**Hand-over after the visit: petrol-electric hexacopter**

The customer has eight people and builds working aircraft to order, each for a single operator. They want a petrol-electric six-rotor drone that carries tools and spares to masts and huts no van can reach. They expect to sell 12 a year at about €120,000. An aircraft should cost at most €60,000 in parts and labour, and tooling at most €15,000 in all.

What it must do:

- Carry 15 kg under the belly. Operators' load frames have four M6 screws on a 200 mm square. A load 300 mm square and 500 mm tall must fit beneath while the aircraft stands, and survive the landing.
- Hover for one hour with that load, from a 48 V, 10 kW generator.
- Weigh 48 kg, dry and without load.
- Span no more than 4.2 m over the turning blades, because the pads are small.
- Travel in a van with a rear opening 1.4 m wide and 1.75 m high. It may come apart for the road. Two people should have it ready in 15 minutes, and a rotor that turns the wrong way must not fit unnoticed.
- Land on rough, uneven ground at 1.4 m/s with the rotors still lifting.
- Keep working in rain and in grit blown off unmade pads.

Safety came up repeatedly. If the engine stops, they need a full minute of powered descent. One lost fuse, plug or feed in the supply to the flight electronics must not bring it down. The ground crew want a switch on the outside that stops the rotors but leaves the radio live.

They repair in their own workshop, so a bent or broken piece should be replaceable by itself with hand tools.

Processes and suppliers are open.

**Design reasoning**

**What six rotors have to lift**

The mass target is 48 kg, but my first sum of bought units and metal fittings comes to about 56 kg. I size for that: 56 + 15 of load + 7 of petrol = 78 kg, or 128 N a rotor in hover.

The 4.2 m span and the 10 kW generator set the propellers. At 1,168 mm each sweeps 1.07 m², and the air passes at √(128 / (2 × 1.225 × 1.07)) = 7.0 m/s. With a rotor efficiency of 0.72 that is 1.24 kW a shaft; with 0.86 for motors and electronics, 8.7 kW from the bus. Propellers of 900 mm would give a handier aircraft, but the same sum gives 11 kW, more than the generator has. With motors on a 2,600 mm circle, neighbouring blades pass 132 mm apart and the span is 3,768 mm.

At 1,815 rpm a rotor needs 1,240 W / 190 rad/s = 6.5 N m. A geared motor would be smaller, but it adds six gearboxes to maintain. I take a frameless outrunner of 8 N m rated and 14 N m peak, and drive directly. Peak torque gives about 14 / 6.5 × 128 = 276 N, 2.2 times the weight. At 70 rpm/V, 14 N m takes about 103 A, within a 120 A controller.

The motors hang under the arms. Above them, the wash would strike the 60 mm tube; below, only the slower inflow meets it. The price is blades about 980 mm above the ground. Each shaft runs in two sealed 17 mm bearings, 40 mm apart. Forward flight tilts the rotor with an estimated 20 to 40 N m; 40 N m bends the solid 17 mm shaft at 40,000 / 482 = 83 MPa. Rain and grit rule out open bearings. The windings stay open to the air, because they need it for cooling.

**Arms that leave for the road**

Folding arms are the obvious answer to the van. But a leg stands under every second arm, where a downward fold would swing, and six hinges would have to be free of play. I make the arms plug in.

Each arm is a bought carbon tube, 60 × 57 mm. At peak thrust, where it leaves its root sleeve, it sees 276 N × 0.75 m / 3,930 mm³ = 53 MPa, so stiffness decides. The tip is 46 N/mm stiff and carries about 3.1 kg, which gives 19 Hz, below the 25 to 30 Hz of the rotors in hover. An aluminium tube of that size would come nearer to them and weigh 0.3 kg more an arm.

The bonded sleeve slides into a socket on the hub, a cross pin drops into two slots to set the motor upright, and an M76 ring nut draws it home. The phase leads run inside the tube to a plug that mates on the way in, so no cover comes off. Pin and plug are turned by 90° on the anticlockwise arms: an arm of the wrong hand seats only with its motor on its side. At the tip, a clamp with two straps holds tube and motor mount, over rings bonded inside the tube so that it isn't crushed.

**A hub of plates and blocks**

Lift tries to tip each arm's root upward. Over a depth of 137 mm that is 276 × 0.99 / 0.137 = 2.0 kN, which squeezes the top plate and stretches the deck. So the hub is two sheets, 2 mm of aluminium above and 1.5 mm of titanium below, with six hollow blocks between them. Bent side panels join the blocks as shear webs, and each cools one motor controller.

The tooling limit decides how the blocks are made. Die casting would suit their shape, but at 72 blocks a year one die could take the whole €15,000. I mill them from 6061 with 2 mm side walls. Brackets, sockets and motor mounts follow the same rule, and these fittings are most of why I pass 48 kg. Plates and panels are laser-cut, and the panels then bent; ducts and dome are printed in nylon. The belly is polypropylene, vacuum-formed over a cheap plug, and it stands spilt petrol.

**Fire above, petrol below**

The generator stands at the centre on four rubber mounts. A tank beside it would keep the hoses short, but a leak would reach the cylinders. I hang the tank under the deck, which stays closed over the tank's whole area as a firewall. Aluminium melts in a petrol fire, so the deck is titanium, at 1.1 kg more, and the petrol passes through it in a stainless steel fitting. A thin steel cover would be lighter, but it would have to be cut out round everything that stands on the deck. The tank's plastic neck and rubber filler hose stand above the deck, so a shield of 0.5 mm stainless steel encloses them. It slides up the filler neck while the upper hose clip is tightened, and is then bedded on the deck in fire sealant. The filler neck itself is still aluminium: melted, it would leave a 40 mm hole in the shield's lid, right over the hose. It must be turned from stainless steel, at about 0.2 kg more. Beside the tank the deck still has open windows, through which burning petrol could run into the plastic belly; they need raised rims or steel covers. How long all this holds back a fire is to be tested. The tank is rotationally moulded HDPE for about 9.7 litres, with all openings in its top and a sump for the pickup. The silencer is thin welded stainless steel; bellows in its two header pipes let it grow.

A 12-cell, 6 Ah battery covers peaks and a stopped engine. Plus runs through a 400 A fuse, a current sensor and a contactor to one 125 A fuse for each rotor. The red outside switch opens the contactor and leaves the electronics live. The contactor is bistable, so a lost coil supply cannot drop it in flight. The power board has two halves, one fed by the generator's controller and one by the battery, and the flight controller takes both. Supply leads run round the deck in clips.

**Legs and load**

Three legs stand on any ground without rocking, and they fit under alternate arms. A rigid leg would be lighter, but it passes the whole touchdown into the hub. I let a 28 mm tube slide 100 mm into a 35 mm one against a 400 N gas spring. Standing laden, a leg bears 78 × 9.81 / 3 = 255 N and stays out.

The feet stand 282 mm outside the leg seats. At 2.5 g a seat sees 2.5 × 255 × 0.282 = 180 N m. One M12 screw at 40 kN keeps it shut up to 40 kN × 5.8 mm = 232 N m. But 180 N m takes 31 kN, and tightening by torque can miss by a quarter, so the preload must be measured on the joint.

The keel tray hangs on four struts outside the belly, with two cleats to steady it fore and aft. Its cargo plate has four M6 clinch nuts on the 200 mm square.

**Building and repairing it**

The deck is fitted out first, on the bench. Then come blocks, brackets and legs, side panels, tank and top plate, belly and keel, arms, exhaust and nose, and last the propellers. Each arm is built and replaced as a unit. The battery's plug sits behind the nose lid. With one pin driven out, a gas spring leaves with its lower tube.

**Against the brief**

- Load of 15 kg on four M6: the pattern fits; the strength of the 1 mm tray is to be tested at 5 g. With an empty tank, three 760 N springs would brake at 3 × 760 N / (71 kg × 9.81 m/s²) = 3.3 g on top of the weight, and they stiffen as they go in.
- Room for the load: met. The cargo face is 696 mm up, and 599 mm with all springs fully in; the load takes 500 mm. Its corners reach 212 mm from the middle, and the legs start at 414 mm and splay outward.
- One hour laden: to be tested. At 0.5 kg/kWh and 90% generator efficiency, 7.2 kg of petrol lasts about 1.5 hours.
- 48 V, 10 kW: to be tested. Hover takes 8.7 kW if the assumed efficiencies hold. The 13% in hand is thin for climbing; the battery helps only briefly.
- 48 kg dry: missed, at about 56 kg, and a steel filler neck, rims or covers for the deck's windows, stronger leg springs and a second drive path will add to that. Lighter fittings need casting tools or more milling time. Can you accept the weight, or should we price that milling?
- Span of 4.2 m: met, 3.77 m.
- Van: met. Without arms it is 1.24 m wide and 1.56 m high with its aerial.
- Ready in 15 minutes: to be tested.
- No wrong rotor unnoticed: met for arms and propellers. Arms of one hand do interchange, so each carries its socket's number. On one common screw circle a replacement propeller of the wrong hand would bolt on, so propeller and bell have a circle of 36 mm clockwise and 32 mm anticlockwise. A wrong propeller's holes stand 2 mm off the threads, and a screw has only 0.25 mm of play. A bell of the wrong hand would still take the wrong propeller, so the bells are marked too. Rotation is checked before the propellers go on.
- Touchdown at 1.4 m/s: to be tested on three legs, missed on one. The energy is 76 J and three springs take 120 J, but one leg landing first takes only 40 J. Each spring needs 76 J / 0.1 m = 760 N, and seats and tray must be worked out anew. The line between two feet passes only 348 mm from the middle, so the slope and the drift at which it tips over have to be worked out too.
- Rain and grit: to be tested. The windings rely on their varnish.
- One minute without engine: to be tested. Four fifths of a full battery's 266 Wh lasts 88 s at 8.7 kW.
- One lost electronics feed: met, though the radio, with the compass, hangs on one half only, and a flight home without it is to be tested; missed for the drives, whose main fuse, contactor, current sensor and plus and minus feeds remain single. They need a second set in parallel, so that either path carries the hover, and the red switch must open both. Nor is it shown that the aircraft stays up and under control when one rotor's fuse or plug is lost; that must be worked out. Room on the deck, the sharing of the current and the second coil's leads have still to be worked out.
- Outside switch: met only in part. It cuts the drives and leaves the radio live, but it sits inside the ring of blades, out of safe reach while they turn. Without the battery's feed to the contactor's coil it does nothing. So low, the blades start only from a hand-held control beyond their ring, which comes with each aircraft. On the ground it also stops them, by radio through the motor controllers, without that coil. If its signal is lost there, the flight controller stops them.
- Own repairs: met for bolted pieces; missed for bonded tubes, stators and magnet rings, which are replaced with their fittings, and for the welded silencer. Would you stock these as complete spares?
- Cost and tooling: not costed. Before release, parts and labour must be priced against the €60,000, and the tank's mould, the belly's plug and all fixtures against the €15,000. Milled fittings, sheet work and printed covers serve the tooling limit.

One more weak spot: the hub's own give lowers the arms' bending to an estimated 13.5 to 16 Hz, and the rotors pass through it on every start. So the motor controllers are set to take them from 700 to 1,100 rpm in 0.3 s, which needs an estimated 6 N m of the 8 rated. How far the arms swing is to be measured.

The model that follows doesn't have the steel filler neck, the stronger leg springs, with their seats and tray, the second drive path, the rims or covers for the deck's windows, or the marks on arms and bells yet. All five must be in before we release it.

design.py (build123d, millimetres) builds the pieces and their assembly, and ends with product, the parts list, where each made piece names the folder of its shop programs. Its other words: bodies: what moves as one, the first standing still; joins: how the copies of a body hold; joints: a tree, each at 0 in the pose drawn; holds_by: the pair that keeps a setting, or hand, or load; stops: copies that meet at the end of a range; cables: drawn only; order: each copy with the way it comes from, and how far; show: about six seconds of the product at work; carries: the load of its use; yearly: how many are made in a year; spec: the ratings, loads, sizes and flows of such a product; drives: what moves each axis; tools: tool points with their payload; balances: it walks, flies, swims or balances; tolerances: datums, sizes and fits that matter, by piece. Part 1 of 6:

FILE: design.py
"""Petrol-electric heavy-lift hexacopter on three legs."""

import functools
import math

from build123d import *


# Hub pieces are drawn about the middle of the arm plane: x to the nose (or along their arm), z up.
ARM_PLANE = 1135  # above the feet
MOTOR_R = 1300
ARM_COUNT = 6
LEG_ARMS, STRUT_ARMS, ANTENNA_ARMS = (1, 3, 5), (2, 4), (3, 5)  # arm 0 is the nose
BLADE_BEARINGS = (16, -89, 20, 75, 63, -55)
TAP_DRILL = {3: 2.5, 4: 3.3, 5: 4.2, 6: 5, 8: 6.8, 12: 10.2}
CLEAR = {3: 3.4, 4: 4.5, 5: 5.5, 6: 6.6, 8: 8.5, 12: 13.5}
CLINCH_HOLE = {4: 5.4, 5: 6.4, 6: 8.7}
INSERT_HOLE, INSERT_L = 4, 4
SHEET, THIN, BEND_R = 1.5, 1, 2
PILOT_PLAY, GLUE_SEAT = 0.03, 0.025  # a side, off the shaft

# Arm block: a hollow faceted horn between deck and top plate
BLOCK_TOP, BLOCK_FOOT = 82, -55
NOSE_R, NOSE_HALF, NOSE_TOP = 455, 46, 46
SHOULDER_R, SHOULDER_HALF = 326, 85
HIP_R, HIP_HALF = 400, 89
BACK_TOP_R, BACK_FOOT_R, LAND_T = 296, 374, 7
BLOCK_WALL, BLOCK_FLOOR, BLOCK_ROOF, NOSE_WALL, CAVITY_R = 2, 3, 4, 8, 8.5
ROOF_WINDOW, ROOF_RIM = (29, 112), 12  # up the roof from the nose
LID_TAP, SOCKET_TAP = 10, 14
LID_HOLES = [(s, side * t) for s, t in ((20, 36), (122, 66)) for side in (-1, 1)]
LAND_HOLES = [(309, t) for t in (-60, 0, 60)]
LAND_NOTCH, LAND_NOTCH_R = (42, 24), 7.5  # for lightness, between the screws
FLOOR_HOLES = [(r, side * t) for r, t in ((386, 50), (420, 30)) for side in (-1, 1)]
CABLE_HOLE_R, CABLE_HOLE_D = 386, 12
DECK_UNDER = BLOCK_FOOT - SHEET
TOP_T = 2  # the arms' lift squeezes the top plate as a ring, and it must not buckle
TOP_FACE = BLOCK_TOP + TOP_T

# Brackets under the blocks
BRACKET_BACK, BRACKET_FLANGE, LEG_FLANGE, BRACKET_SOLE = 375, 7, 9, 8
FLANGE_SIDE_POCKET, FLANGE_MIDDLE_POCKET = [(381, 63), (409, 39), (450, 39), (397, 81), (381, 81)], [(447, 21), (397, 21)]  # for lightness
FLANGE_POCKET_PAST = 3  # below the flange, so that no feather edge stays in the cavity's rounded corners
CHIN_R, CHIN_HALF, CHIN_Z = 406, 18, -160
JAW_HALF, JAW_Z = 56, -135
STRUT_R = 398
CAMERA_Z, CAMERA_D, CAMERA_HOLE, CAMERA_RING, CAMERA_L = -126, 22, 22.5, 46, 20

# Legs
LEG_R, LEG_SPLAY = 414, 15
LEG_SEAT = DECK_UNDER - LEG_FLANGE
LEG_SOCKET_D, LEG_SOCKET_L, LEG_SOCKET_END, LEG_SOCKET_NECK = 42, 116, 29, 41
LEG_SCREW, LEG_WASHER = 12, (24, 13, 2.5)  # class 12.9 at 90 N m: its 40 kN keep the seat shut up to 230 N m
LEG_WAY = (LEG_SOCKET_D + 0.6, 6.5)  # the bore through the bracket's chin: diameter, start
LEG_PIN_AT, LEG_PIN_D, LEG_PIN_L = 96, 5, 40
UPPER_LEG_D, LOWER_LEG_D, TUBE_WALL, GLUE = 35, 28, 1.5, 0.15
COLLAR_AT, COLLAR_D, COLLAR_SEAT, COLLAR_L, COLLAR_MOUTH = 828, 40, 33, 68, 28.6
LEG_STROKE, GUIDE_L, GUIDE_FLANGE, GUIDE_PLAY, LEG_PLUG_L, LEG_PLUG_FLANGE = 100, 100, 2, 0.1, 10, 2
GAS_D, GAS_L, GAS_ROD, GAS_STUD, GAS_PISTON, GAS_HEAD, GAS_EYE, GAS_PIN = 15, 130, 6, (5, 8), 8, 16, (12, 10), 6  # stud: thread, length; eye: diameter, width
FOOT_D, FOOT_BORE, FOOT_SLEEVE = 32, 27.2, 24  # the rubber is stretched over the tube
LEG_L = (ARM_PLANE + LEG_SEAT - FOOT_D / 2) / math.cos(math.radians(LEG_SPLAY))

# Arm root, along the arm from the block's nose
ARM_D = 60
SOCKET_PILOT, SOCKET_BORE, SOCKET_L, SOCKET_SQUARE, SOCKET_FLANGE, SOCKET_PITCH = 70, 64, 30, 88, 5, 69
SOCKET_DISC, ROOT_THREAD, ROOT_PITCH, RELIEF = 118, 76, 1.5, 4
SLEEVE_IN, SLEEVE_OUT, SLEEVE_D, SLEEVE_COLLAR, SLEEVE_COLLAR_L = 8, 95, 66, 74, 5
SPIGOT_TAPER, SPIGOT_RELIEF, SPIGOT_LANDS = (4, 0.8), 0.4, (-1, 24)  # a taper and a narrow land lead, so that a tilted arm doesn't wedge
SOCKET_FLOOR, SOCKET_WEB = -SLEEVE_IN - 0.5, 1.5
ROOT_PIN_AT, ROOT_PIN_D, ROOT_PIN_HOLE, ROOT_PIN_L, ROOT_SLOT_W, ROOT_SLOT_FLOOR = 19, 5, 5.1, 70, 5.2, 15.5
CCW_KEY = -90  # pin, slots and plugs of an anticlockwise arm stand turned by so much: it fits no clockwise socket
NUT_D, NUT_FROM, NUT_TO, NUT_FLUTES, FLUTE_D, FLUTE_DEEP, FLUTE_L = 86, 6, 40, 18, 7, 3, 22  # a hook spanner tightens the greased nut to 80 N m
NUT_LOCK_AT = 12  # a set screw underneath, between two flutes
PLUG_Y, PLUG_SIZE, PLUG_PITCH, PLUG_PIN = -12, (26, 10, 20), 8, (6, 10)  # it mates as the arm goes home, and lies off centre: no arm seats upside down
COAX_Y, COAX_SIZE, COAX_PIN, PLUG_FLANGE, PLUG_FLOAT, PLUG_GAP = 14, (6, 6, 14), (3.5, 6), 1.5, 0.5, 0.5
HOLDER_AT, HOLDER_D, HOLDER_T, HOLDER_WALL, HOLDER_RIM, HOLDER_EAR = SOCKET_FLOOR + 2 * PLUG_FLANGE + PLUG_GAP, 56.7, 3, 2, 8, 14

# Arm tip, from the motor's axis
MOUNT_FACE, MOUNT_LEDGE, MOUNT_TOP, MOUNT_FLOOR = -90, -55, -20, 3.5
MOUNT_BACK, MOUNT_HALF, MOUNT_WAIST, MOUNT_REBATE, MOUNT_BROW = -58, 42, 33, 32, 44
MOUNT_POCKET, MOUNT_RIB, MOUNT_POCKET_HALF, MOUNT_WALL = -55, 3, 31, 2
KEY_X, KEY_D, KEY_L, KEY_OUT, KEY_BOSS = -53, 4, 12, 5, 10  # a dowel from the saddle into tube and crush ring sets the motor upright
KEY_FLOOR = KEY_OUT - KEY_L - ARM_D / 2 - 1
STRAP_XS, STRAP_W, STRAP_Y = (-46, 22), 16, 36
CLAMP_R, CLAMP_EAR, CLAMP_ARCH, CLAMP_ARCH_R, CLAMP_WINDOW, CLAMP_WINDOW_R = 37, 13, 14, 6.5, 15, 5.5
CLAMP_FOOT, CLAMP_SINK = MOUNT_TOP + 0.5, 10  # the posts stop short of the mount, so that the screws squeeze the tube
CLAMP_RELIEF, CLAMP_RELIEF_R = 33, 6  # only the two straps bear on the tube
CAP_D, CAP_BODY, CAP_FROM, CAP_TO, CAP_END, CAP_GAP, CAP_FLAT = 72, 65, 33, 92, 2, 5, 34
CAP_ARCH, CAP_ARCH_R = 50, 8.5  # the second arch in each side, beyond the outer strap
LEAD_X, LEAD_SLOT, DRAIN_X, DRAIN_D = -39, (28, 14), 44, 20
CRUSH_XS, CRUSH_D, CRUSH_BORE, CRUSH_T = (KEY_X, 25), 56.8, 45, 10  # rings in the tube, each over a rib of the saddle and under a strap; the screws take 2 N m
ANTENNA_X, ANTENNA_D, ANTENNA_H, ANTENNA_THREAD = 62, 44, 122, 12

# Motor, down from the mount's face
MOTOR_D, MOTOR_PCD, MOTOR_PILOT = 174, 50, 34
BASE_WEB, BASE_RING_D, BASE_BOSS, BASE_SCREW_BOSS, BASE_HUB_D, BASE_LIP_D = -7, 42, -12, 12, 36, 26
BASE_VENTS, BASE_VENT_R, BASE_NOTCH, LEAD_NOTCH, LIGHT_HOLE = 12, (62, 83), -5, (22, -16), 8  # the vents notch the rim's upper edge
STATOR_D, STATOR_BORE, STATOR_TOP, STACK, SLOTS, SEAT_WALL = 160, 116, -17, 14, 36, 2
MAGNETS, AIR_GAP, MAGNET_T, RING_D, RING_H = 42, 0.5, 2.5, 171, 18
BELL_TOP, BELL_FLOOR, BELL_FACE, BELL_BOSS_D, PROP_FACE, BELL_SPOKES = -8, -38, -42, 48, -60, 6
BELL_VENT_R, BELL_VENT_TOP = (35, 92), BELL_FLOOR + 0.5  # the vents run out through the rim's lower edge
DUST_GAP = 0.8  # between the hub and the bell's floor: it keeps grit from the lower bearing
BASE_HUB = BELL_FLOOR + DUST_GAP
SHAFT_D, BEARING_D, BEARING_W, INNER_RING_D = 17, 30, 7, 21.2  # bearing 6903-2RS: its seals keep rain and grit out of the grease
BEARING_TOP, BEARING_GAP = 17, 33  # the hub reaches up into the mount: 40 apart, the bearings take 1.5 kN of a 60 N m tilt
BEARING_FOOT = BEARING_TOP - 2 * BEARING_W - BEARING_GAP
WAVE_D, WAVE_BORE, WAVE_T, WAVE_H = 29.6, 24.7, 0.4, 1.5  # 2.6 high when free; it preloads the bearings with 45 N and takes up the stack's scatter
CIRCLIP_AT, CIRCLIP_GROOVE, CIRCLIP_SLOT, CIRCLIP_T = BEARING_FOOT - WAVE_H, 31.4, 1.3, 1.2  # DIN 472, 30 x 1.2
SHAFT_HEAD_D, SHAFT_HEAD, SHAFT_BORE, SHAFT_BORE_TO, PROP_PILOT, SPACER_D = 22, 4.5, 12, -48, 15, 21  # the shaft is solid where it bends, from inside the bell to above the lower bearing
RETAINER_T, RETAINER_SCREW = 6, 8  # class 12.9 at 20 N m: its 15 kN keep the bell, spacers and inner rings shut up to 65 N m of tilt
PROP_PCD, PROP_HUB_D, PROP_HUB, PROP_PITCH, PROP_WASHER_T = 36, 54, 14, 380, 3
PROP_PCD_CCW = 32  # anticlockwise bells and propellers have a screw circle of their own: no propeller bolts on to a bell of the other hand
SHAFT_TOP, SHAFT_NECK, SHAFT_TAP = BEARING_TOP - 0.5, PROP_FACE + SHAFT_HEAD + 0.5, 18
BLADE = [(20, 42, 12), (55, 42, 12), (105, 72, 11), (155, 99, 10), (205, 106, 9), (300, 96, 7.5), (400, 77, 5.5), (500, 55, 4), (560, 40, 3), (584, 22, 2)]  # radius, chord, thickness

# Side panels: x across, y up the slope, z inward
PANEL_FOOT_A, PANEL_TOP_A = 391, 325
PANEL_FOOT_HALF, PANEL_TOP_HALF, PANEL_FLANGE = 123, 89, 25
EAR_SPAN, EAR_W, EAR_SCREWS, EAR_HOLE = (24, 144), 21, (38, 132), 14  # screwed to the blocks' flanks by an ear at each end, the panels are the hub's shear webs; up the seam, and in from it
PANEL_LEAN = math.degrees(math.atan2(PANEL_FOOT_A - PANEL_TOP_A, BLOCK_TOP - BLOCK_FOOT))
PANEL_L = math.hypot(PANEL_FOOT_A - PANEL_TOP_A, BLOCK_TOP - BLOCK_FOOT)
PANEL_FOOT_HOLES, PANEL_TOP_HOLES = [(370, -52), (370, 52)], [(308, -45), (308, 45)]
ESC_AT, ESC_SIZE, ESC_PITCH = (-28, 91), (84, 60, 20), (56, 48)
RIB_BASE, RIB_H, RIB_W, RIB_PITCH, RIB_FIRST, RIB_KINK = 1.5, 5, 3, 16, 11, 45
SWITCH_AT, SWITCH_WINDOW, SWITCH_CUT = (50, 96), (52, 34, 5.5), (28.5, 22)

# Deck and top plate
BEAM_X, BEAM_W, BEAM_H, BEAM_WALL, BEAM_HALF, BEAM_BOLT = 85, 30, 20, 1.5, 358, 350
BUFFER_Y, BUFFER_D, BUFFER_H, SPACER_Y, POST_D = 80, 25, 20, 226, 10
TOP_OPENING = [(130, 165), (55, 220), (-40, 220), (-235, 45), (-235, -45), (-40, -220), (55, -220), (90, -180), (90, -85), (285, -85), (285, 85), (130, 85)]  # it runs on under the hood, for the fan's air and the radio's leads; the plate roofs the power board
CRANK_Z, EXHAUST_Y, EXHAUST_Z, EXHAUST_PITCH = 14, 105, 58, 48
COWL_PLAN, COWL_FOOT, COWL_TOP = [(76, 64), (57, 98), (47, 180), (-47, 180)], -31, 76
COWL_OUTLET, CHIMNEY_TOP = (80, 120, -4, 114), 92  # size and middle; the hot air is let out above the top plate
CONTROL_AT, CONTROL_SIZE, SINK_X, SINK_FIN, SINK_PITCH, SINK_FINS = (150, 140), (130, 80, 30), 24, (78, 0.8, 36), 3, 26  # 20 l/s of air carry its 250 W off with a rise of 42 K
SINK_FAN = (80, 71.5, 76.7, 36)  # 80 mm axial fan: frame, hole pitch, bore, hub
SNORKEL_LEAN, SNORKEL_MOUTH, SNORKEL_WALL, SNORKEL_FLANGE, SNORKEL_GRID = 10, 70, 1.2, 2, 9  # that fan draws outside air from under the hood
SNORKEL_AT, SNORKEL_FOOT = (CONTROL_AT[0] + SINK_X + SNORKEL_LEAN, CONTROL_AT[1]), CONTROL_SIZE[2] + SINK_FIN[2]
AVIONICS_AT, AVIONICS_SIZE, DAMPER_PITCH = (240, 0), (126, 136), (100, 110)
DAMPER_D, DAMPER_BORE, DAMPER_H = 15, 11, 15  # on four of them the avionics ring at 39 Hz: twice the arms' 19 Hz, and between the 30 Hz of the rotors and the 60 Hz of their blades
AUTOPILOT_X, AUTOPILOT_SIZE, RECEIVER_X, RECEIVER_SIZE = -22, (50, 84, 22), 34, (40, 72, 14)
BOARD_AT, BOARD_SIZE, BOARD_R, BOARD_T, BOARD_PITCH, STANDOFF_H = (152, -146), (90, 124), 3, 1.6, (80, 114), 8
BOARD_PLUGS = {"supply": (-26, 53), "battery": (-26, -53), "switch": (4, -54), "coil": (24, -54), "autopilot": (36, 23), "radio": (36, 6), "reserve": (36, -11), "fan": (36, -27),
               "camera": (36, -38), "drives": (16, 36), "generator": (1, 36), "return": (16, 53)}
BUS_X, BUS_PITCH, BUS_W, BUS_T, BUS_BED, BUS_SUNK = -332, 14, 18, 6, 12, 1  # the minus bar
INSULATOR_SIZE, INSULATOR_SCREWS = (78, 38, 4), [(-25, -14), (25, 14)]
FUSE_BLOCK_X, FUSE_BLOCK_SIZE, FUSE_BLOCK_Y, FUSE_BLOCK_FEED, GUARD_H = -268, (45, 74), 30, 32, 32
GUARD_SIZE, GUARD_STRIP = (50, 116), (-12, 250, 58)  # over the fuse block; along the row: from, to, width
ROW_ANGLE, LINK_PITCH, LINK_W, LINK_T = 60, 26, 17, 3
CABLE_LUG, FEED_LUG = (5, 12, 2.2, 9, 26), (6, 17, 3, 13, 32)  # DIN 46235, 10 and 35 mm2: screw, palm's width and thickness, barrel, length
SUPPLY_D, FEED_D, PHASE_D, AUX_D, FUEL_HOSE_D = 7, 11, 6.3, 5, 8
CONTACTOR_SPAN, SENSOR_SPAN, FUSE_SPAN = 62, 36, 50
TERMINAL_H, LOCK_T = BUS_BED - BUS_SUNK + BUS_T, 1.8
LANE_H, SIGNAL_LANE, CLIP_HOLE = 21, 299, 4.8
FEED_LANE, FEED_HS, FEED_CLIP_XS = 245, (23, 37), (-45, 45)  # plus and minus pass outside the cylinder's cowl, one over the other
CLIP_LANES = {120: (268, 282, SIGNAL_LANE, 316, 330), 60: (282, SIGNAL_LANE, 330), -60: (282, SIGNAL_LANE, 330), -120: (268, 282, SIGNAL_LANE, 316, 330)}  # bearing: radii
AUX_X, AUX_CLIP_YS, UNDER_CLIP = 160, (-25, 55), (215, -59)  # the board's two feeds take different ways: one over the deck, one under it

TANK_X, TANK_SIZE, TANK_R, TANK_WALL = -20, (350, 430, 64), 24, 3
SUMP_TOP, SUMP_FLOOR, SUMP_H, SUMP_R, SUMP_BLEND = (120, 340), (70, 100), 102, 15, 8  # the fuel drains to it at any tilt of flight
CLUNK_AT, CLUNK_D, CLUNK_H, VENT_AT, VENT_H, VENT_REACH = (0, -16), 12, 32, (-150, 10), 8, 18
SENDER_AT, SENDER_H, PROBE_D, PROBE_GAP = (12, 20), 13, 8, 4  # every opening is in the tank's top, and the deck over them keeps their bushes from lifting out
TANK_GROOVE, TANK_GROOVE_R, BEAM_DIP = 7, 60, 3.5  # the beams lie in two grooves, so that the tank can't slide
TANK_TOP = DECK_UNDER - BEAM_H + BEAM_DIP
PAD_Y, PAD_L, PAD_H, PAD_T = 140, 80, 30, 20  # in the beams, squeezed from 30 to 22; their "foam" is closed-cell nitrile, which bears petrol
FILLER_AT, FILLER_D, FILLER_BORE, NECK_TOP, HOSE_L, FILLER_PCD = (-150, -168), 40, 36, -28, 48, 56
FILLER_TOP, FILLER_PITCH, FILLER_CAP_D, FILLER_CAP_H, HOSE_BORE, HOSE_D = 110, 1.5, 50, 20, 38, 46
SHIELD_D, SHIELD_H, SHIELD_T, SHIELD_FOOT_D = 66, 60, 0.5, 80  # it keeps flames off the filler hose and the tank's neck, and clears the hose clips
PICKUP_AT, PICKUP_D, TANK_STRAP_W = (-150, -40), 14, 20
BULKHEAD_AT, BULKHEAD_D, BULKHEAD_FLATS, BULKHEAD_NUT, FILLER_HOLE = (-196, -100), 16, 20, 4, 50
TANK_BEAD, TANK_BEAD_R, NECK_H, NECK_HOLE = 6, 25, NECK_TOP - TANK_TOP, 25

# Silencer
SILENCER_Z, SILENCER_D, SILENCER_L, SILENCER_DISH, SILENCER_FLAT = 175, 114.3, 320, 15, 64
CAN_T, END_T, END_LAP, END_R = 0.5, 0.6, 4, 2.5  # thin stainless steel, for a wall at 450 deg C; each end laps the shell and is TIG-welded round it
PIPE_D, PIPE_HOLE, OUTLET_DROP, OUTLET_L, HEADER_FLANGE_T, GASKET_T = 30, 30.2, 12, 68, 4, 1
OUTLET_COLLAR_D, OUTLET_COLLAR_L, OUTLET_HOLE, OUTLET_IN = 35, 8, 33.8, 2
BAFFLE_Y = 135  # between each inlet and its outlet
BELLOWS_D, BELLOWS, EXHAUST_SEAL = 37, range(12, 33, 5), (35, 20)  # bellows let the can grow; a clamp draws each slit inlet onto a graphite sleeve on its header
INLET_D, INLET_HOLE, INLET_L, INLET_IN, INLET_SLIT, EXHAUST_CLAMP_W = 37, 37.2, 27, 5.5, (2.5, 9), 12
STAY_Z, STAY_T, STAY_LEAN, STAY_FOOT, STAY_HALF, STAY_SADDLE, STAY_SCREWS = 80, 1.2, 32, (82, 21), 40, 10, [(73, -12), (73, 12)]  # two stays carry the can on the engine

# Nose: fan, hood, dome
BROW_R, BROW_Z = 294, 141
FAN_AT, FAN_S, FAN_T, FAN_PITCH, FAN_BORE, FAN_HUB = 125, 92, 25, 82.5, 88.2, 37  # 92 mm axial fan
NOSE_FAN, PRINT_WALL, PRINT_BOSS = (FAN_S, FAN_PITCH, FAN_BORE, FAN_HUB), 2, 11
BEZEL_LOW, BEZEL_RISE, BEZEL_MOUTH, BEZEL_HOLES = 4, 7, 104, [(160, -68), (160, 68)]
DUCT_SEAT, BEZEL_SEAT = 10, 12  # screw heads over the roof and over the brow
HOOD_Z, HOOD_BACK, HOOD_FRONT, HOOD_HALF, HOOD_HEEL, HOOD_FOOT = 143, 146, 290, 80, 201, 20
HOOD_HOLES = [(x, side * 212) for x in (160, 212) for side in (-1, 1)]
DOME_X, DOME_D, DOME_TOP_D, DOME_H, DOME_WALL, DOME_BASE_H, DOME_PCD = 218, 134, 90, 145, 2, 27, 112
RADIO_SIZE, RADIO_HOLE, RADIO_HOLE_D, WHIP_L = (64, 44, 24), (0, -38), 16, 105

# Belly and keel
BELLY_TOP, BELLY_WAIST, BELLY_KNEE, BELLY_KEEL = -57, -105, -343, -387
BELLY_RIM_A, BELLY_WAIST_A, BELLY_KNEE_A = 383, 368, 260
BELLY_RIM_R, BELLY_CHIN_R, BELLY_CHIN, BELLY_KEEL_X = 370, 354, -168, 198
BELLY_KNEE_Y, BELLY_SLOT_HALF = 178, 80
BELLY_WALL, BELLY_R, BELLY_SCREW_S, BELLY_SCREW_DOWN = 1.65, 8, 28, 18
BUSH_D, BUSH_HOLE, BUSH_FLANGE_D, BUSH_FLANGE = 8, 9, 12, 0.8  # metal bushes take the screws' load off belly and nose box
BELLY_LEAN = math.degrees(math.atan2(BELLY_RIM_A - BELLY_WAIST_A, BELLY_TOP - BELLY_WAIST))
KEEL_Z, KEEL_HALF, KEEL_BACK, KEEL_FRONT, KEEL_H, KEEL_T = -436, 75, -215, 262, 80, 1
BOX_FROM, BOX_TO, BOX_TOP, BOX_WALL, BOX_PLAY = 206, 274, -276, 2.5, 0.6
BOX_HOLES = [(236, -55), (236, 55)]
BOX_LID_HOLES = [(y, z) for y in (-66, 66) for z in (-288, -424)]
STRUT_T, STRUT_TAP, RAIL_T, RAIL_W = 8, 11, 3, 16
STRUT_WEB, STRUT_RIM, STRUT_SOLID, STRUT_POCKET_R = 1.5, 2.5, 16, 3.5  # a pocket in the rear face, for lightness
STRUT_X, STRUT_Y = STRUT_R * math.cos(math.radians(60)), STRUT_R * math.sin(math.radians(60))
STRUT_TOP, STRUT_HEEL, STRUT_LUG, STRUT_ZS = CHIN_Z - RAIL_T, 326, 14, (-404, -423)
STRUT_WASHER = (12, 4.3, 1)  # ISO 7093, under the lower screw: it spreads the strut's pull on the tray's thin wall
CARGO_PITCH, CARGO_RIM, CARGO_T = 200, 13, 3  # cargo face: four M6 on a 200 square
CARGO_STUD_Y, TRAY_WASHER = 62, (15, 5.3, 1)  # ISO 7093: wide washers next to the tray's walls spread the cargo's pull on its thin floor
CARGO_HOLES = [(x * CARGO_PITCH / 2, y * CARGO_STUD_Y) for x in (-1, 1) for y in (-1, 1)]
BATTERY_X, BATTERY_SIZE, BATTERY_STRAPS, BATTERY_STRAP_W, BATTERY_PAD, BATTERY_STOP = 160, (170, 92, 60), (128, 162), 20, 2, (12, 70, 10)
CLEAT_HALF, CLEAT_XS, CLEAT_Y, CLEAT_Z, CLEAT_RIM = 55, (-45, 45), 96, -402, 8  # they tie the keel to the belly, which braces it fore and aft
DRAINS = [(-170, 0), (0, 0)]

LOW = (Align.CENTER, Align.CENTER, Align.MIN)
HIGH = (Align.CENTER, Align.CENTER, Align.MAX)
FLIP = Rot(180, 0, 0)
UP, DOWN, OUT = (0, 0, 1), (0, 0, -1), (1, 0, 0)


def sin(angle):
    return math.sin(math.radians(angle))


def cos(angle):
    return math.cos(math.radians(angle))


def tan(angle):
    return math.tan(math.radians(angle))


def polar(r, angle):
    return r * cos(angle), r * sin(angle)


def lift(z):
    return Pos(0, 0, z)


def ring_of(pcd, count, start=0):
    return [polar(pcd / 2, start + 360 * k / count) for k in range(count)]


def corners(dx, dy, x=0, y=0):
    return [(x + i * dx / 2, y + j * dy / 2) for i in (-1, 1) for j in (-1, 1)]


def around(points, start=0):
    """The points of one arm, or of one side with start = -30, repeated round the hub."""
    return [tuple(Vector(p).rotate(Axis.Z, start + 60 * k))[:2] for k in range(ARM_COUNT) for p in points]


def both_sides(points):
    """A half outline with its mirror image in y."""
    return [*points, *[(x, -y) for x, y in reversed(points) if y]]


def facet(a, b, c):
    """The plane through three corners, taken anticlockwise as seen from outside."""
    a, b, c = Vector(a), Vector(b), Vector(c)
    return Plane(a, x_dir=b - a, z_dir=(b - a).cross(c - a))


def facet_pair(a, b, c):
    return [facet(a, b, c), facet(*[(x, -y, z) for x, y, z in (a, c, b)])]


def leaning(top, foot, bearing=0):
    """The plane through two (distance, height) points that faces outward on a bearing."""
    return facet(*[Vector(p).rotate(Axis.Z, bearing) for p in ((top[0], 0, top[1]), (foot[0], 0, foot[1]), (foot[0], 1, foot[1]))])


def ramp(r, z):
    """The slope from the top edge of a block's nose up to (r, z), with x running uphill."""
    return Plane((NOSE_R, 0, NOSE_TOP), x_dir=(r - NOSE_R, 0, z - NOSE_TOP), z_dir=(z - NOSE_TOP, 0, NOSE_R - r))


ROOF, BROW = ramp(SHOULDER_R, BLOCK_TOP), ramp(BROW_R, BROW_Z)
ROOF_L = math.hypot(NOSE_R - SHOULDER_R, BLOCK_TOP - NOSE_TOP)
BROW_L = math.hypot(NOSE_R - BROW_R, BROW_Z - NOSE_TOP)
CHEEKS = facet_pair((NOSE_R, NOSE_HALF, NOSE_TOP), (HIP_R, HIP_HALF, BLOCK_FOOT), (SHOULDER_R, SHOULDER_HALF, BLOCK_TOP))
HIPS = facet_pair((NOSE_R, NOSE_HALF, NOSE_TOP), (NOSE_R, NOSE_HALF, BLOCK_FOOT), (HIP_R, HIP_HALF, BLOCK_FOOT))
FLANKS = facet_pair((0, HIP_HALF, 0), (0, HIP_HALF, 1), (1, HIP_HALF, 0))
BLOCK_BACK = leaning((BACK_FOOT_R, BLOCK_FOOT), (BACK_TOP_R, BLOCK_TOP - LAND_T))
SEAM_FOOT_R, SEAM_TOP_R = [(a - HIP_HALF * sin(30)) / cos(30) for a in (PANEL_FOOT_A, PANEL_TOP_A)]  # where a panel's face meets a flank
SEAMS = {side: Plane((SEAM_FOOT_R, side * HIP_HALF, BLOCK_FOOT), x_dir=(SEAM_TOP_R - SEAM_FOOT_R, 0, BLOCK_TOP - BLOCK_FOOT), z_dir=(0, side, 0)) for side in (1, -1)}
FLANK_HOLES = {side: [seam.location * Pos(e, -side * EAR_HOLE) for e in EAR_SCREWS] for side, seam in SEAMS.items()}
CHIN = leaning((NOSE_R, DECK_UNDER), (CHIN_R, CHIN_Z))
JAW_R = CHIN_R + (NOSE_R - CHIN_R) * (JAW_Z - CHIN_Z) / (DECK_UNDER - CHIN_Z)
JOWLS = facet_pair((NOSE_R, NOSE_HALF, DECK_UNDER), (JAW_R, JAW_HALF, JAW_Z), (HIP_R, HIP_HALF, DECK_UNDER))
JAWS = [*facet_pair((0, HIP_HALF, DECK_UNDER), (1, HIP_HALF, DECK_UNDER), (0, JAW_HALF, JAW_Z)), *facet_pair((0, JAW_HALF, JAW_Z), (1, JAW_HALF, JAW_Z), (0, CHIN_HALF, CHIN_Z))]
LEG_AXIS = Pos(LEG_R, 0, LEG_SEAT) * Rot(0, 180 - LEG_SPLAY, 0)  # z runs down the leg
CAMERA_SEAT = Plane(CHIN.origin + CHIN.x_dir * ((CAMERA_Z - DECK_UNDER) / CHIN.x_dir.Z), x_dir=CHIN.x_dir, z_dir=CHIN.z_dir)
ROOT = Plane((NOSE_R, 0, 0), x_dir=(0, 1, 0), z_dir=(1, 0, 0))
PANEL = Plane((PANEL_FOOT_A, 0, BLOCK_FOOT), x_dir=(0, -1, 0), z_dir=(-cos(PANEL_LEAN), 0, -sin(PANEL_LEAN)))
BELLY_BAND = leaning((BELLY_RIM_A, BELLY_TOP), (BELLY_WAIST_A, BELLY_WAIST))
BELLY_SCREWS = [BELLY_BAND.location * Pos(BELLY_SCREW_DOWN, s) for s in (-BELLY_SCREW_S, BELLY_SCREW_S)]
KEEL_LEAN = math.degrees(math.atan2(BELLY_KNEE - BELLY_KEEL, BELLY_KNEE_Y - BELLY_SLOT_HALF))
CLEAT_SCREWS = [leaning((BELLY_KNEE_Y, BELLY_KNEE), (BELLY_SLOT_HALF, BELLY_KEEL), bearing).location * Pos((BELLY_KNEE_Y - CLEAT_Y) / cos(KEEL_LEAN), x) for bearing in (90, -90) for x in CLEAT_XS]
BELLY_HOLES = [Rot(0, 0, 60 * k - 30) * at for k in range(ARM_COUNT) for at in BELLY_SCREWS] + CLEAT_SCREWS
MOUNT_SLOPE = leaning((MOUNT_BROW, MOUNT_TOP), (MOUNT_BROW + 1, MOUNT_TOP - 1))
CAP_CUT = Plane((MOUNT_BROW + MOUNT_TOP + CAP_GAP, 0, 0), x_dir=(0, 1, 0), z_dir=(-1, 0, -1))
WEDGE = Plane(Rot(0, LEG_SPLAY, 0) * FLIP)  # the leg socket's end, in its own coordinates
ROW = Pos(FUSE_BLOCK_X + FUSE_BLOCK_FEED, 0) * Rot(0, 0, ROW_ANGLE)  # contactor, sensor and main fuse stand in line from the fuse block
CONTACTOR_D = LINK_PITCH + CONTACTOR_SPAN / 2
SENSOR_D = 2 * LINK_PITCH + CONTACTOR_SPAN + SENSOR_SPAN / 2
FUSE_D = 3 * LINK_PITCH + CONTACTOR_SPAN + SENSOR_SPAN + FUSE_SPAN / 2
UNIT_SCREWS = [(0, -10), (0, 10)]
ROW_HOLES = [tuple((at * Pos(p)).position)[:2] for at in (*[ROW * Pos(d, 0) for d in (CONTACTOR_D, SENSOR_D, FUSE_D)], Pos(FUSE_BLOCK_X, 0)) for p in UNIT_SCREWS]
GUARD_HOLES = ROW_HOLES[-4:]
CONTROL_SCREWS = corners(60, 64, -10)
CONTROL_HOLES = [(CONTROL_AT[0] + x, CONTROL_AT[1] + y) for x, y in CONTROL_SCREWS]
INSULATOR_HOLES, FEED_CLIPS = [(BUS_X - x, -y) for x, y in INSULATOR_SCREWS], [(x, FEED_LANE) for x in FEED_CLIP_XS]
BUFFER_HOLES, POST_HOLES, BEAM_HOLES = [corners(2 * BEAM_X, 2 * y) for y in (BUFFER_Y, SPACER_Y, BEAM_BOLT)]
CLIP_HOLES = [polar(r, bearing) for bearing, radii in CLIP_LANES.items() for r in radii]
AUX_CLIPS = [(AUX_X, y) for y in AUX_CLIP_YS]
DAMPER_HOLES, BOARD_HOLES = corners(*DAMPER_PITCH, *AVIONICS_AT), corners(*BOARD_PITCH, *BOARD_AT)


# ---------------------------------------------------------------- shapes that several pieces share

def turned(*profile):
    """A solid of revolution about z from (radius, z) corners."""
    with BuildPart() as body:
        with BuildSketch(Plane.XZ):
            Polygon(*profile, align=None)
        revolve(axis=Axis.Z)
    return body.part


def tube(d, bore, length, start=0):
    return turned((bore / 2, start), (d / 2, start), (d / 2, start + length), (bore / 2, start + length))


def cut_block(low, high, facets):
    """A box between two corners, less all that lies outside the facets."""
    with BuildPart() as body:
        with Locations(low):
            Box(*(b - a for a, b in zip(low, high)), align=Align.MIN)
        for plane in facets:
            split(bisect_by=plane, keep=Keep.BOTTOM)
    return body.part


def rounded(core, radius):
    """A convex core grown by a radius, so that all its edges are round."""
    with BuildPart() as body:
        add(core)
        offset(amount=radius, kind=Kind.ARC)
    return body.part


def vents(inner, outer, count, spoke, radius, start=0):
    """Windows between spokes, with round corners."""
    with BuildSketch() as windows:
        Circle(outer)
        Circle(inner, mode=Mode.SUBTRACT)
        with PolarLocations(outer, count, start):
            Rectangle(2 * outer, spoke, mode=Mode.SUBTRACT)
        fillet(windows.vertices(), radius)
    return windows.sketch


def drilled(outline, radius=0, holes=()):
    """A flat outline with rounded corners and holes, given as (diameter, centres)."""
    with BuildSketch() as flat:
        Polygon(*(outline if signed_area(outline) > 0 else outline[::-1]), align=None)
        if radius:
            fillet(flat.vertices(), radius)
        for d, centres in holes:
            with Locations(*centres):
                Circle(d / 2, mode=Mode.SUBTRACT)
    return flat.sketch


def signed_area(outline):
    return sum(a[0] * b[1] - a[1] * b[0] for a, b in zip(outline, [*outline[1:], outline[0]])) / 2


def plate(outline, thickness):
    with BuildPart() as sheet:
        extrude(outline, thickness, dir=UP)
    return sheet.part


def bend_at(x, y, heading):
    """Where a bend leaves a flat: x runs along the bend, y away from the flat."""
    return Pos(x, y) * Rot(0, 0, heading - 90)


def setback(angle, t):
    return (max(BEND_R, t) + t) * tan(abs(angle) / 2)


def folded(leaf, t, at=Location()):
    """A bent sheet. A leaf is (outline, bends), a bend is (start, width, angle, leaf), followed by its radius if it is rolled."""
    outline, bends = leaf
    with BuildPart() as sheet:
        extrude(at * outline, t, dir=Plane(at).z_dir)
        for start, width, angle, flap, *rolled in bends:
            radius = max([BEND_R, t, *rolled])
            height = t + radius if angle > 0 else -radius
            with BuildSketch(Plane(at * start * Rot(90, 0, 0))):
                Rectangle(width, t, align=(Align.CENTER, Align.MIN))
            revolve(axis=Axis((0, 0, height), (angle, 0, 0)).located(at * start), revolution_arc=abs(angle))
            add(folded(flap, t, at * start * Pos(0, 0, height) * Rot(angle, 0, 0) * Pos(0, 0, -height)))
    return sheet.part


def flap(half, length, holes=(), taper=0):
    return drilled([(-half, 0), (half, 0), (half - taper, length), (taper - half, length)], 0, holes)


# ---------------------------------------------------------------- hub frame

def roof_half(s):
    return NOSE_HALF + (SHOULDER_HALF - NOSE_HALF) * s / ROOF_L


def block_core():
    """The middle of the arm block's cavity, one corner radius inside its walls."""
    facets = [plane.offset(-BLOCK_WALL - CAVITY_R) for plane in (*CHEEKS, *HIPS, *FLANKS)] + [ROOF.offset(-BLOCK_ROOF - CAVITY_R)]
    return cut_block((BACK_TOP_R - 20, -HIP_HALF, BLOCK_FOOT + BLOCK_FLOOR + CAVITY_R), (NOSE_R - NOSE_WALL - CAVITY_R, HIP_HALF, BLOCK_TOP - LAND_T - CAVITY_R), facets)


def roof_window():
    """The way in to the floor screws and the arm's leads."""
    return drilled(both_sides([(s, roof_half(s) - ROOF_RIM) for s in ROOF_WINDOW]), 8)


def land_notches():
    with BuildSketch() as notches:
        with Locations(*[(BACK_TOP_R, side * LAND_HOLES[2][1] / 2) for side in (-1, 1)]):
            RectangleRounded(2 * LAND_NOTCH[1], LAND_NOTCH[0], LAND_NOTCH_R)
    return notches.sketch


def make_arm_block():
    with BuildPart() as block:
        add(cut_block((BACK_TOP_R, -HIP_HALF, BLOCK_FOOT), (NOSE_R, HIP_HALF, BLOCK_TOP), [*CHEEKS, *HIPS, ROOF, BLOCK_BACK]))
        add(rounded(block_core(), CAVITY_R), mode=Mode.SUBTRACT)
        with BuildSketch(ROOF):
            add(roof_window())
        extrude(amount=-BLOCK_ROOF - 3, mode=Mode.SUBTRACT)
        extrude(lift(BLOCK_TOP) * land_notches(), LAND_T + 1, dir=DOWN, mode=Mode.SUBTRACT)
        with Locations(ROOF):
            with Locations(*LID_HOLES):
                Hole(3 / 2, LID_TAP)
        with Locations(ROOT):
            Hole(SOCKET_PILOT / 2, NOSE_WALL + 4)
            with GridLocations(SOCKET_PITCH, SOCKET_PITCH, 2, 2):
                Hole(5 / 2, SOCKET_TAP)
        with Locations(*[(r, t, BLOCK_TOP) for r, t in LAND_HOLES]):
            Hole(5 / 2, LAND_T + 3)
        with Locations(Pos(0, 0, BLOCK_FOOT) * FLIP):
            for d, centres in floor_holes():
                with Locations(*centres):
                    Hole(d / 2, BLOCK_FLOOR + 1)
        with Locations(*FLANK_HOLES[1], *FLANK_HOLES[-1]):
            Cylinder(CLEAR[4] / 2, BLOCK_WALL + 1, align=HIGH, mode=Mode.SUBTRACT)
    return block.part


def floor_holes():
    return [(CLEAR[5], FLOOR_HOLES), (CLEAR[LEG_SCREW], [(LEG_R, 0)]), (CABLE_HOLE_D, [(CABLE_HOLE_R, 0)])]


def bracket_core(flange):
    facets = [plane.offset(-BLOCK_WALL - CAVITY_R) for plane in (CHIN, *JOWLS, *JAWS)]
    return cut_block((BRACKET_BACK - 20, -HIP_HALF, CHIN_Z + BRACKET_SOLE + CAVITY_R), (NOSE_R, HIP_HALF, DECK_UNDER - flange - CAVITY_R), facets)


def flange_pockets(leg):
    """Over a leg the middle of the flange stays solid."""
    with BuildSketch() as pockets:
        add(drilled(FLANGE_SIDE_POCKET, 5.5))
        mirror(about=Plane.XZ)
        if not leg:
            add(drilled(both_sides(FLANGE_MIDDLE_POCKET), 5.5))
    return pockets.sketch


def bracket_body(flange, leg=False):
    with BuildPart() as bracket:
        add(cut_block((BRACKET_BACK, -HIP_HALF, CHIN_Z), (NOSE_R, HIP_HALF, DECK_UNDER), [CHIN, *JOWLS, *JAWS]))
        add(rounded(bracket_core(flange), CAVITY_R), mode=Mode.SUBTRACT)
        extrude(lift(DECK_UNDER) * flange_pockets(leg), flange + FLANGE_POCKET_PAST, dir=DOWN, mode=Mode.SUBTRACT)
        with Locations((0, 0, DECK_UNDER)):
            with Locations(*FLOOR_HOLES):
                Hole(5 / 2, flange + 3)
            with Locations((CABLE_HOLE_R, 0)):
                Hole(CABLE_HOLE_D / 2, flange + 1)
        with Locations(Pos(STRUT_R, 0, CHIN_Z) * FLIP):
            Hole(4 / 2, BRACKET_SOLE + 5)
    return bracket.part


def make_strut_bracket():
    return bracket_body(BRACKET_FLANGE)


def make_leg_bracket():
    with BuildPart() as bracket:
        add(bracket_body(LEG_FLANGE, leg=True))
        with Locations((LEG_R, 0, DECK_UNDER)):
            Hole(CLEAR[LEG_SCREW] / 2, LEG_FLANGE + 1)
        with Locations(LEG_AXIS * Pos(0, 0, LEG_WAY[1])):  # the socket passes through the chin
            Cylinder(LEG_WAY[0] / 2, LEG_SOCKET_L, align=LOW, mode=Mode.SUBTRACT)
    return bracket.part


def make_camera_bracket():
    with BuildPart() as bracket:
        add(make_strut_bracket())
        with Locations(CAMERA_SEAT):
            Hole(CAMERA_HOLE / 2, BLOCK_WALL + 2)
    return bracket.part


def deck_outline():
    with BuildSketch() as deck:
        holes = [(d, around(centres)) for d, centres in floor_holes()]
        holes += [(CLEAR[4], around(PANEL_FOOT_HOLES, -30) + ROW_HOLES + INSULATOR_HOLES + DAMPER_HOLES + CONTROL_HOLES), (CLEAR[6], BUFFER_HOLES),
                  (CLEAR[5], POST_HOLES + BEAM_HOLES), (CLEAR[3], BOARD_HOLES), (CLIP_HOLE, [*CLIP_HOLES, *FEED_CLIPS, *AUX_CLIPS, UNDER_CLIP]),
                  (FILLER_HOLE, [FILLER_AT]), (BULKHEAD_D + 0.5, [BULKHEAD_AT])]
        add(drilled(around([(HIP_R, -HIP_HALF), (NOSE_R, -NOSE_HALF), (NOSE_R, NOSE_HALF), (HIP_R, HIP_HALF)]), 0, holes))
        for window in DECK_WINDOWS:
            add(drilled(window, 12), mode=Mode.SUBTRACT)
    return deck.sketch


DECK_WINDOWS = [  # for lightness and leads; over the whole tank the deck is closed, as a firewall
    both_sides([(345, 36), (172, 36)]), [(62, 256), (62, 352), (-62, 352), (-62, 256)], [(62, -226), (62, -352), (-62, -352), (-62, -226)],
    *[[(x, side * y) for x, y in [(edge, 82), (355, 82), (250, 264), (178, 290), (145, 232), (edge, corner)]] for side, edge, corner in ((1, 184, 200), (-1, 205, 215))],
    *[[(x, side * y) for x, y in [(-205, 131), (-255, 36), (-345, 36), (-355, 82), (-250, 264), (-178, 290), (-147, 235), (-205, 222)]] for side in (-1, 1)]]


def make_deck():
    return plate(deck_outline(), SHEET)


def top_outline():
    with BuildSketch() as top:
        RegularPolygon(PANEL_TOP_A - 1.5, ARM_COUNT, major_radius=False)
        RegularPolygon(SHOULDER_R - 1.5, ARM_COUNT, major_radius=False, rotation=30, mode=Mode.INTERSECT)
        add(drilled(TOP_OPENING, 25), mode=Mode.SUBTRACT)
        for d, centres in ((CLEAR[5], around(LAND_HOLES) + POST_HOLES), (CLEAR[4], around(PANEL_TOP_HOLES, -30)), (CLINCH_HOLE[4], HOOD_HOLES + filler_holes()), (FILLER_D + 3, [FILLER_AT]),
                           (SNORKEL_MOUTH + 2 * SNORKEL_WALL + 3, [SNORKEL_AT])):
            with Locations(*centres):
                Circle(d / 2, mode=Mode.SUBTRACT)
    return top.sketch


def filler_holes():
    return [(FILLER_AT[0] + x, FILLER_AT[1] + y) for x, y in ring_of(FILLER_PCD, 2, 135)]


def make_top_plate():
    return plate(top_outline(), TOP_T)


def lid_outline():
    return drilled(both_sides([(s, roof_half(s) - 0.5) for s in (ROOF_L - 0.5, 0.5)]), 2, [(CLEAR[3], LID_HOLES)])


def make_block_lid():
    return plate(lid_outline(), THIN)


def panel_half(y):
    return PANEL_FOOT_HALF + (PANEL_TOP_HALF - PANEL_FOOT_HALF) * y / PANEL_L


def panel_leaf(switch=False):
    foot, top, fold = 90 + PANEL_LEAN, 90 - PANEL_LEAN, 90 + math.degrees(math.asin(sin(30) * cos(PANEL_LEAN)))
    low, high, back = setback(foot, SHEET), PANEL_L - setback(top, SHEET), setback(fold, SHEET)
    heel, eave = [r * sin(30) - HIP_HALF * cos(30) for r in (SEAM_FOOT_R, SEAM_TOP_R)]
    taper, middle, half = math.degrees(math.atan2(heel - eave, PANEL_L)), sum(EAR_SPAN) / 2, (EAR_SPAN[1] - EAR_SPAN[0]) / 2
    wide, narrow = [heel - y * tan(taper) - back / cos(taper) for y in (low, high)]
    with BuildSketch() as web:
        add(drilled([(-wide, low), (wide, low), (narrow, high), (-narrow, high)], 0, [(CLEAR[3], corners(*ESC_PITCH, *ESC_AT))]))
        if switch:
            with Locations(SWITCH_AT):
                Rectangle(*SWITCH_CUT, mode=Mode.SUBTRACT)
    under = [(s, PANEL_FOOT_A - low - a) for a, s in PANEL_FOOT_HOLES]
    over = [(s, PANEL_TOP_A - setback(top, SHEET) - a) for a, s in PANEL_TOP_HOLES]
    x, y = heel - middle * sin(taper) - back * cos(taper), middle * cos(taper) - back * sin(taper)
    ears = [(bend_at(side * x, y, 90 - side * (90 - taper)), 2 * half, fold, (flap(half, EAR_W - back, [(CLINCH_HOLE[4], [(side * (middle - e), EAR_HOLE - back) for e in EAR_SCREWS])]), []))
            for side in (-1, 1)]
    return web.sketch, [(bend_at(0, low, -90), 2 * wide, foot, (flap(wide, PANEL_FLANGE, [(CLINCH_HOLE[4], under)], 16), [])),
                        (bend_at(0, high, 90), 2 * narrow, top, (flap(narrow, PANEL_FLANGE, [(CLINCH_HOLE[4], over)], 20), [])), *ears]


def make_side_panel():
    return folded(panel_leaf(), SHEET)


def make_switch_panel():
    return folded(panel_leaf(switch=True), SHEET)


RIB_APEX = (BROW_Z - BLOCK_FOOT) / cos(PANEL_LEAN)
GROOVE_YS = [RIB_FIRST + RIB_PITCH * (k + 0.5) for k in range(int((RIB_APEX - RIB_FIRST) / RIB_PITCH) + 1)]


def rib_outline(nose):
    """nose: the end, -1 or 1 along x, that rises with the hood."""
    eave = PANEL_L + 2
    outline = [(-nose * (PANEL_FOOT_HALF - 1), 0), (nose * (PANEL_FOOT_HALF - 1), 0), (nose * (panel_half(RIB_APEX) - 1), RIB_APEX), (-nose * RIB_KINK, eave), (-nose * (panel_half(eave) - 1), eave)]
    return drilled(outline, 3.5, [(CLEAR[3], corners(*ESC_PITCH, *ESC_AT))])


def rib_plate(nose, window):
    with BuildPart() as sink:
        extrude(rib_outline(nose), RIB_BASE + RIB_H, dir=DOWN)
        with Locations(*[(0, y, -RIB_BASE) for y in GROOVE_YS]):
            Box(2 * PANEL_FOOT_HALF, RIB_PITCH - RIB_W, RIB_H, align=HIGH, mode=Mode.SUBTRACT)
        if window:
            with BuildSketch():
                with Locations(SWITCH_AT):
                    RectangleRounded(*SWITCH_WINDOW)
            extrude(amount=-RIB_BASE - RIB_H, mode=Mode.SUBTRACT)
    return sink.part


def make_rib_plate():
    return rib_plate(-1, window=False)


def make_window_rib_plate():
    return rib_plate(1, window=True)


def beam_holes():
    return [(CLEAR[d], side * y) for d, y in ((6, BUFFER_Y), (5, SPACER_Y), (5, BEAM_BOLT)) for side in (-1, 1)]


def make_cross_beam():
    with BuildPart() as beam:
        Box(2 * BEAM_HALF, BEAM_W, BEAM_H, align=LOW)
        with Locations((0, 0, BEAM_WALL)):
            Box(2 * BEAM_HALF, BEAM_W - 2 * BEAM_WALL, BEAM_H, align=LOW, mode=Mode.SUBTRACT)
        for d, x in beam_holes():
            with Locations((x, 0)):
                Hole(d / 2)
    return beam.part


POST_L, POST_TAP = BLOCK_TOP - BLOCK_FOOT, 14


def make_plate_spacer():
    with BuildPart() as post:
        Cylinder(POST_D / 2, POST_L, align=LOW)
        with Locations(FLIP, Pos(0, 0, POST_L)):
            Hole(5 / 2, POST_TAP)
    return post.part


# ---------------------------------------------------------------- nose

def duct_hollow():
    back = leaning((SHOULDER_R, BLOCK_TOP), (BROW_R, BROW_Z))
    with BuildPart() as hollow:
        add(cut_block((BROW_R, -SHOULDER_HALF, NOSE_TOP), (NOSE_R - 30, SHOULDER_HALF, BROW_Z), [plane.offset(-PRINT_WALL) for plane in (*CHEEKS, BROW, -ROOF, back)]))
        with Locations(*[ROOF.location * Pos(p) for p in LID_HOLES[2:]], *[BROW.location * Pos(p) for p in BEZEL_HOLES]):
            Cylinder(PRINT_BOSS / 2, BROW_Z, mode=Mode.SUBTRACT)
    return hollow.part


def make_fan_duct():
    with BuildPart() as duct:
        with BuildSketch(Plane.XZ):
            Polygon((NOSE_R, NOSE_TOP), (BROW_R, BROW_Z), (SHOULDER_R, BLOCK_TOP), align=None)
        extrude(amount=SHOULDER_HALF, both=True)
        for plane in CHEEKS:
            split(bisect_by=plane, keep=Keep.BOTTOM)
        split(bisect_by=Plane.YZ.offset(NOSE_R - 6), keep=Keep.BOTTOM)
        split(bisect_by=Plane.YZ.offset(BROW_R + 2), keep=Keep.TOP)
        add(duct_hollow(), mode=Mode.SUBTRACT)
        with Locations(BROW):
            with Locations((FAN_AT, 0)):
                Box(2 * FAN_AT - 100, FAN_S + 4, 4 * FAN_T, mode=Mode.SUBTRACT)
            with Locations(*BEZEL_HOLES):
                Hole(INSERT_HOLE / 2, INSERT_L + 4)
        with Locations(ROOF * Pos(0, 0, 60)):
            with Locations(*LID_HOLES):
                Hole(CLEAR[3] / 2)
            with Locations(*LID_HOLES[2:]):
                Hole(4, 60 - DUCT_SEAT)
    return duct.part

BEZEL_TOP = Plane(Pos(0, 0, BEZEL_LOW) * Rot(0, -BEZEL_RISE, 0))


def bezel_body(inset):
    with BuildPart() as body:
        for plane, half in ((Plane.XY, [(BROW_L, 60), (BROW_L - 8, 80), (1, NOSE_HALF - 1)]), (BEZEL_TOP.offset(-inset), [(BROW_L - 4, 42), (BROW_L - 36, 66), (5, NOSE_HALF - 4)])):
            with BuildSketch(plane):
                Polygon(*both_sides(half), align=None)
                if inset:
                    offset(amount=-1.5 * inset, kind=Kind.INTERSECTION)
        loft(ruled=True)
    return body.part


def bezel_hollow():
    with BuildPart() as hollow:
        add(bezel_body(PRINT_WALL))
        with Locations((FAN_AT, 0)):
            Cone(FAN_BORE / 2 + PRINT_WALL, BEZEL_MOUTH / 2 + PRINT_WALL, 30, align=LOW, mode=Mode.SUBTRACT)
        with Locations(*corners(FAN_PITCH, FAN_PITCH, FAN_AT), *BEZEL_HOLES, *[BROW.location.inverse() * ROOF.location * Pos(p) for p in LID_HOLES[:2]]):
            Cylinder(PRINT_BOSS / 2, 60, mode=Mode.SUBTRACT)
    return hollow.part


def make_fan_bezel():
    with BuildPart() as bezel:
        add(bezel_body(0))
        add(bezel_hollow(), mode=Mode.SUBTRACT)
        with Locations((FAN_AT, 0)):
            Cone(FAN_BORE / 2, BEZEL_MOUTH / 2, 30, align=LOW, mode=Mode.SUBTRACT)
            with Locations(*[Pos(p) * FLIP for p in corners(FAN_PITCH, FAN_PITCH)]):
                Hole(INSERT_HOLE / 2, INSERT_L + 6)
        with Locations(*[(s, t, 30) for s, t in BEZEL_HOLES]):
            CounterBoreHole(CLEAR[3] / 2, 3.5, 30 - BEZEL_SEAT)
        with Locations(*[BROW.location.inverse() * ROOF.location * Pos(s, t, 30) for s, t in LID_HOLES[:2]]):
            CounterBoreHole(CLEAR[3] / 2, 3.5, 30 - DUCT_SEAT)
    return bezel.part


def guard_outline():
    with BuildSketch() as guard:
        RectangleRounded(FAN_S, FAN_S, 4)
        add(vents(13, FAN_BORE / 2, 6, 3, 2), mode=Mode.SUBTRACT)
        with GridLocations(FAN_PITCH, FAN_PITCH, 2, 2):
            Circle(CLEAR[3] / 2, mode=Mode.SUBTRACT)
    return guard.sketch


def make_fan_guard():
    return plate(guard_outline(), THIN)


def hood_leaf():
    """Platform, two wings and their feet; z = 0 is the platform's underside."""
    drop, run = HOOD_Z - THIN - TOP_FACE, HOOD_HEEL - HOOD_HALF
    angle, slope = math.degrees(math.atan2(drop, run)), math.hypot(drop, run)
    inner, outer = BEND_R * tan(angle / 2), setback(angle, THIN)
    holes = [(CLEAR[3], [(DOME_X + x, y) for x, y in ring_of(DOME_PCD, 3)] + [(DOME_X + side * (RADIO_SIZE[0] / 2 - 6), 0) for side in (-1, 1)]), (RADIO_HOLE_D, [(DOME_X + RADIO_HOLE[0], RADIO_HOLE[1])])]
    heel = (PANEL_TOP_A - 3 - HOOD_HEEL * sin(30)) / cos(30)  # the wing's front edge follows the rib plate
    bends = []
    for side in (-1, 1):
        wide, narrow, length = (HOOD_FRONT - HOOD_BACK) / 2, (heel - HOOD_BACK) / 2, slope - inner - outer
        wing = drilled([(-side * wide, 0), (side * wide, 0), (side * (2 * narrow - wide), length), (-side * wide, length)])
        screws = [(side * (x - HOOD_BACK - narrow), abs(y) - HOOD_HEEL - outer) for x, y in HOOD_HOLES if y * side > 0]
        foot = drilled([(-side * narrow, 0), (side * narrow, 0), (side * (narrow - 12), HOOD_FOOT), (-side * narrow, HOOD_FOOT)], 0, [(CLEAR[4], screws)])
        bends.append((bend_at(HOOD_BACK + wide, side * (HOOD_HALF - inner), side * 90), 2 * wide, -angle, (wing, [(bend_at(side * (narrow - wide), length, 90), 2 * narrow, angle, (foot, []))])))
    return drilled(both_sides([(HOOD_FRONT, HOOD_HALF - inner), (HOOD_BACK, HOOD_HALF - inner)]), 0, holes), bends


def make_hood():
    return folded(hood_leaf(), THIN)
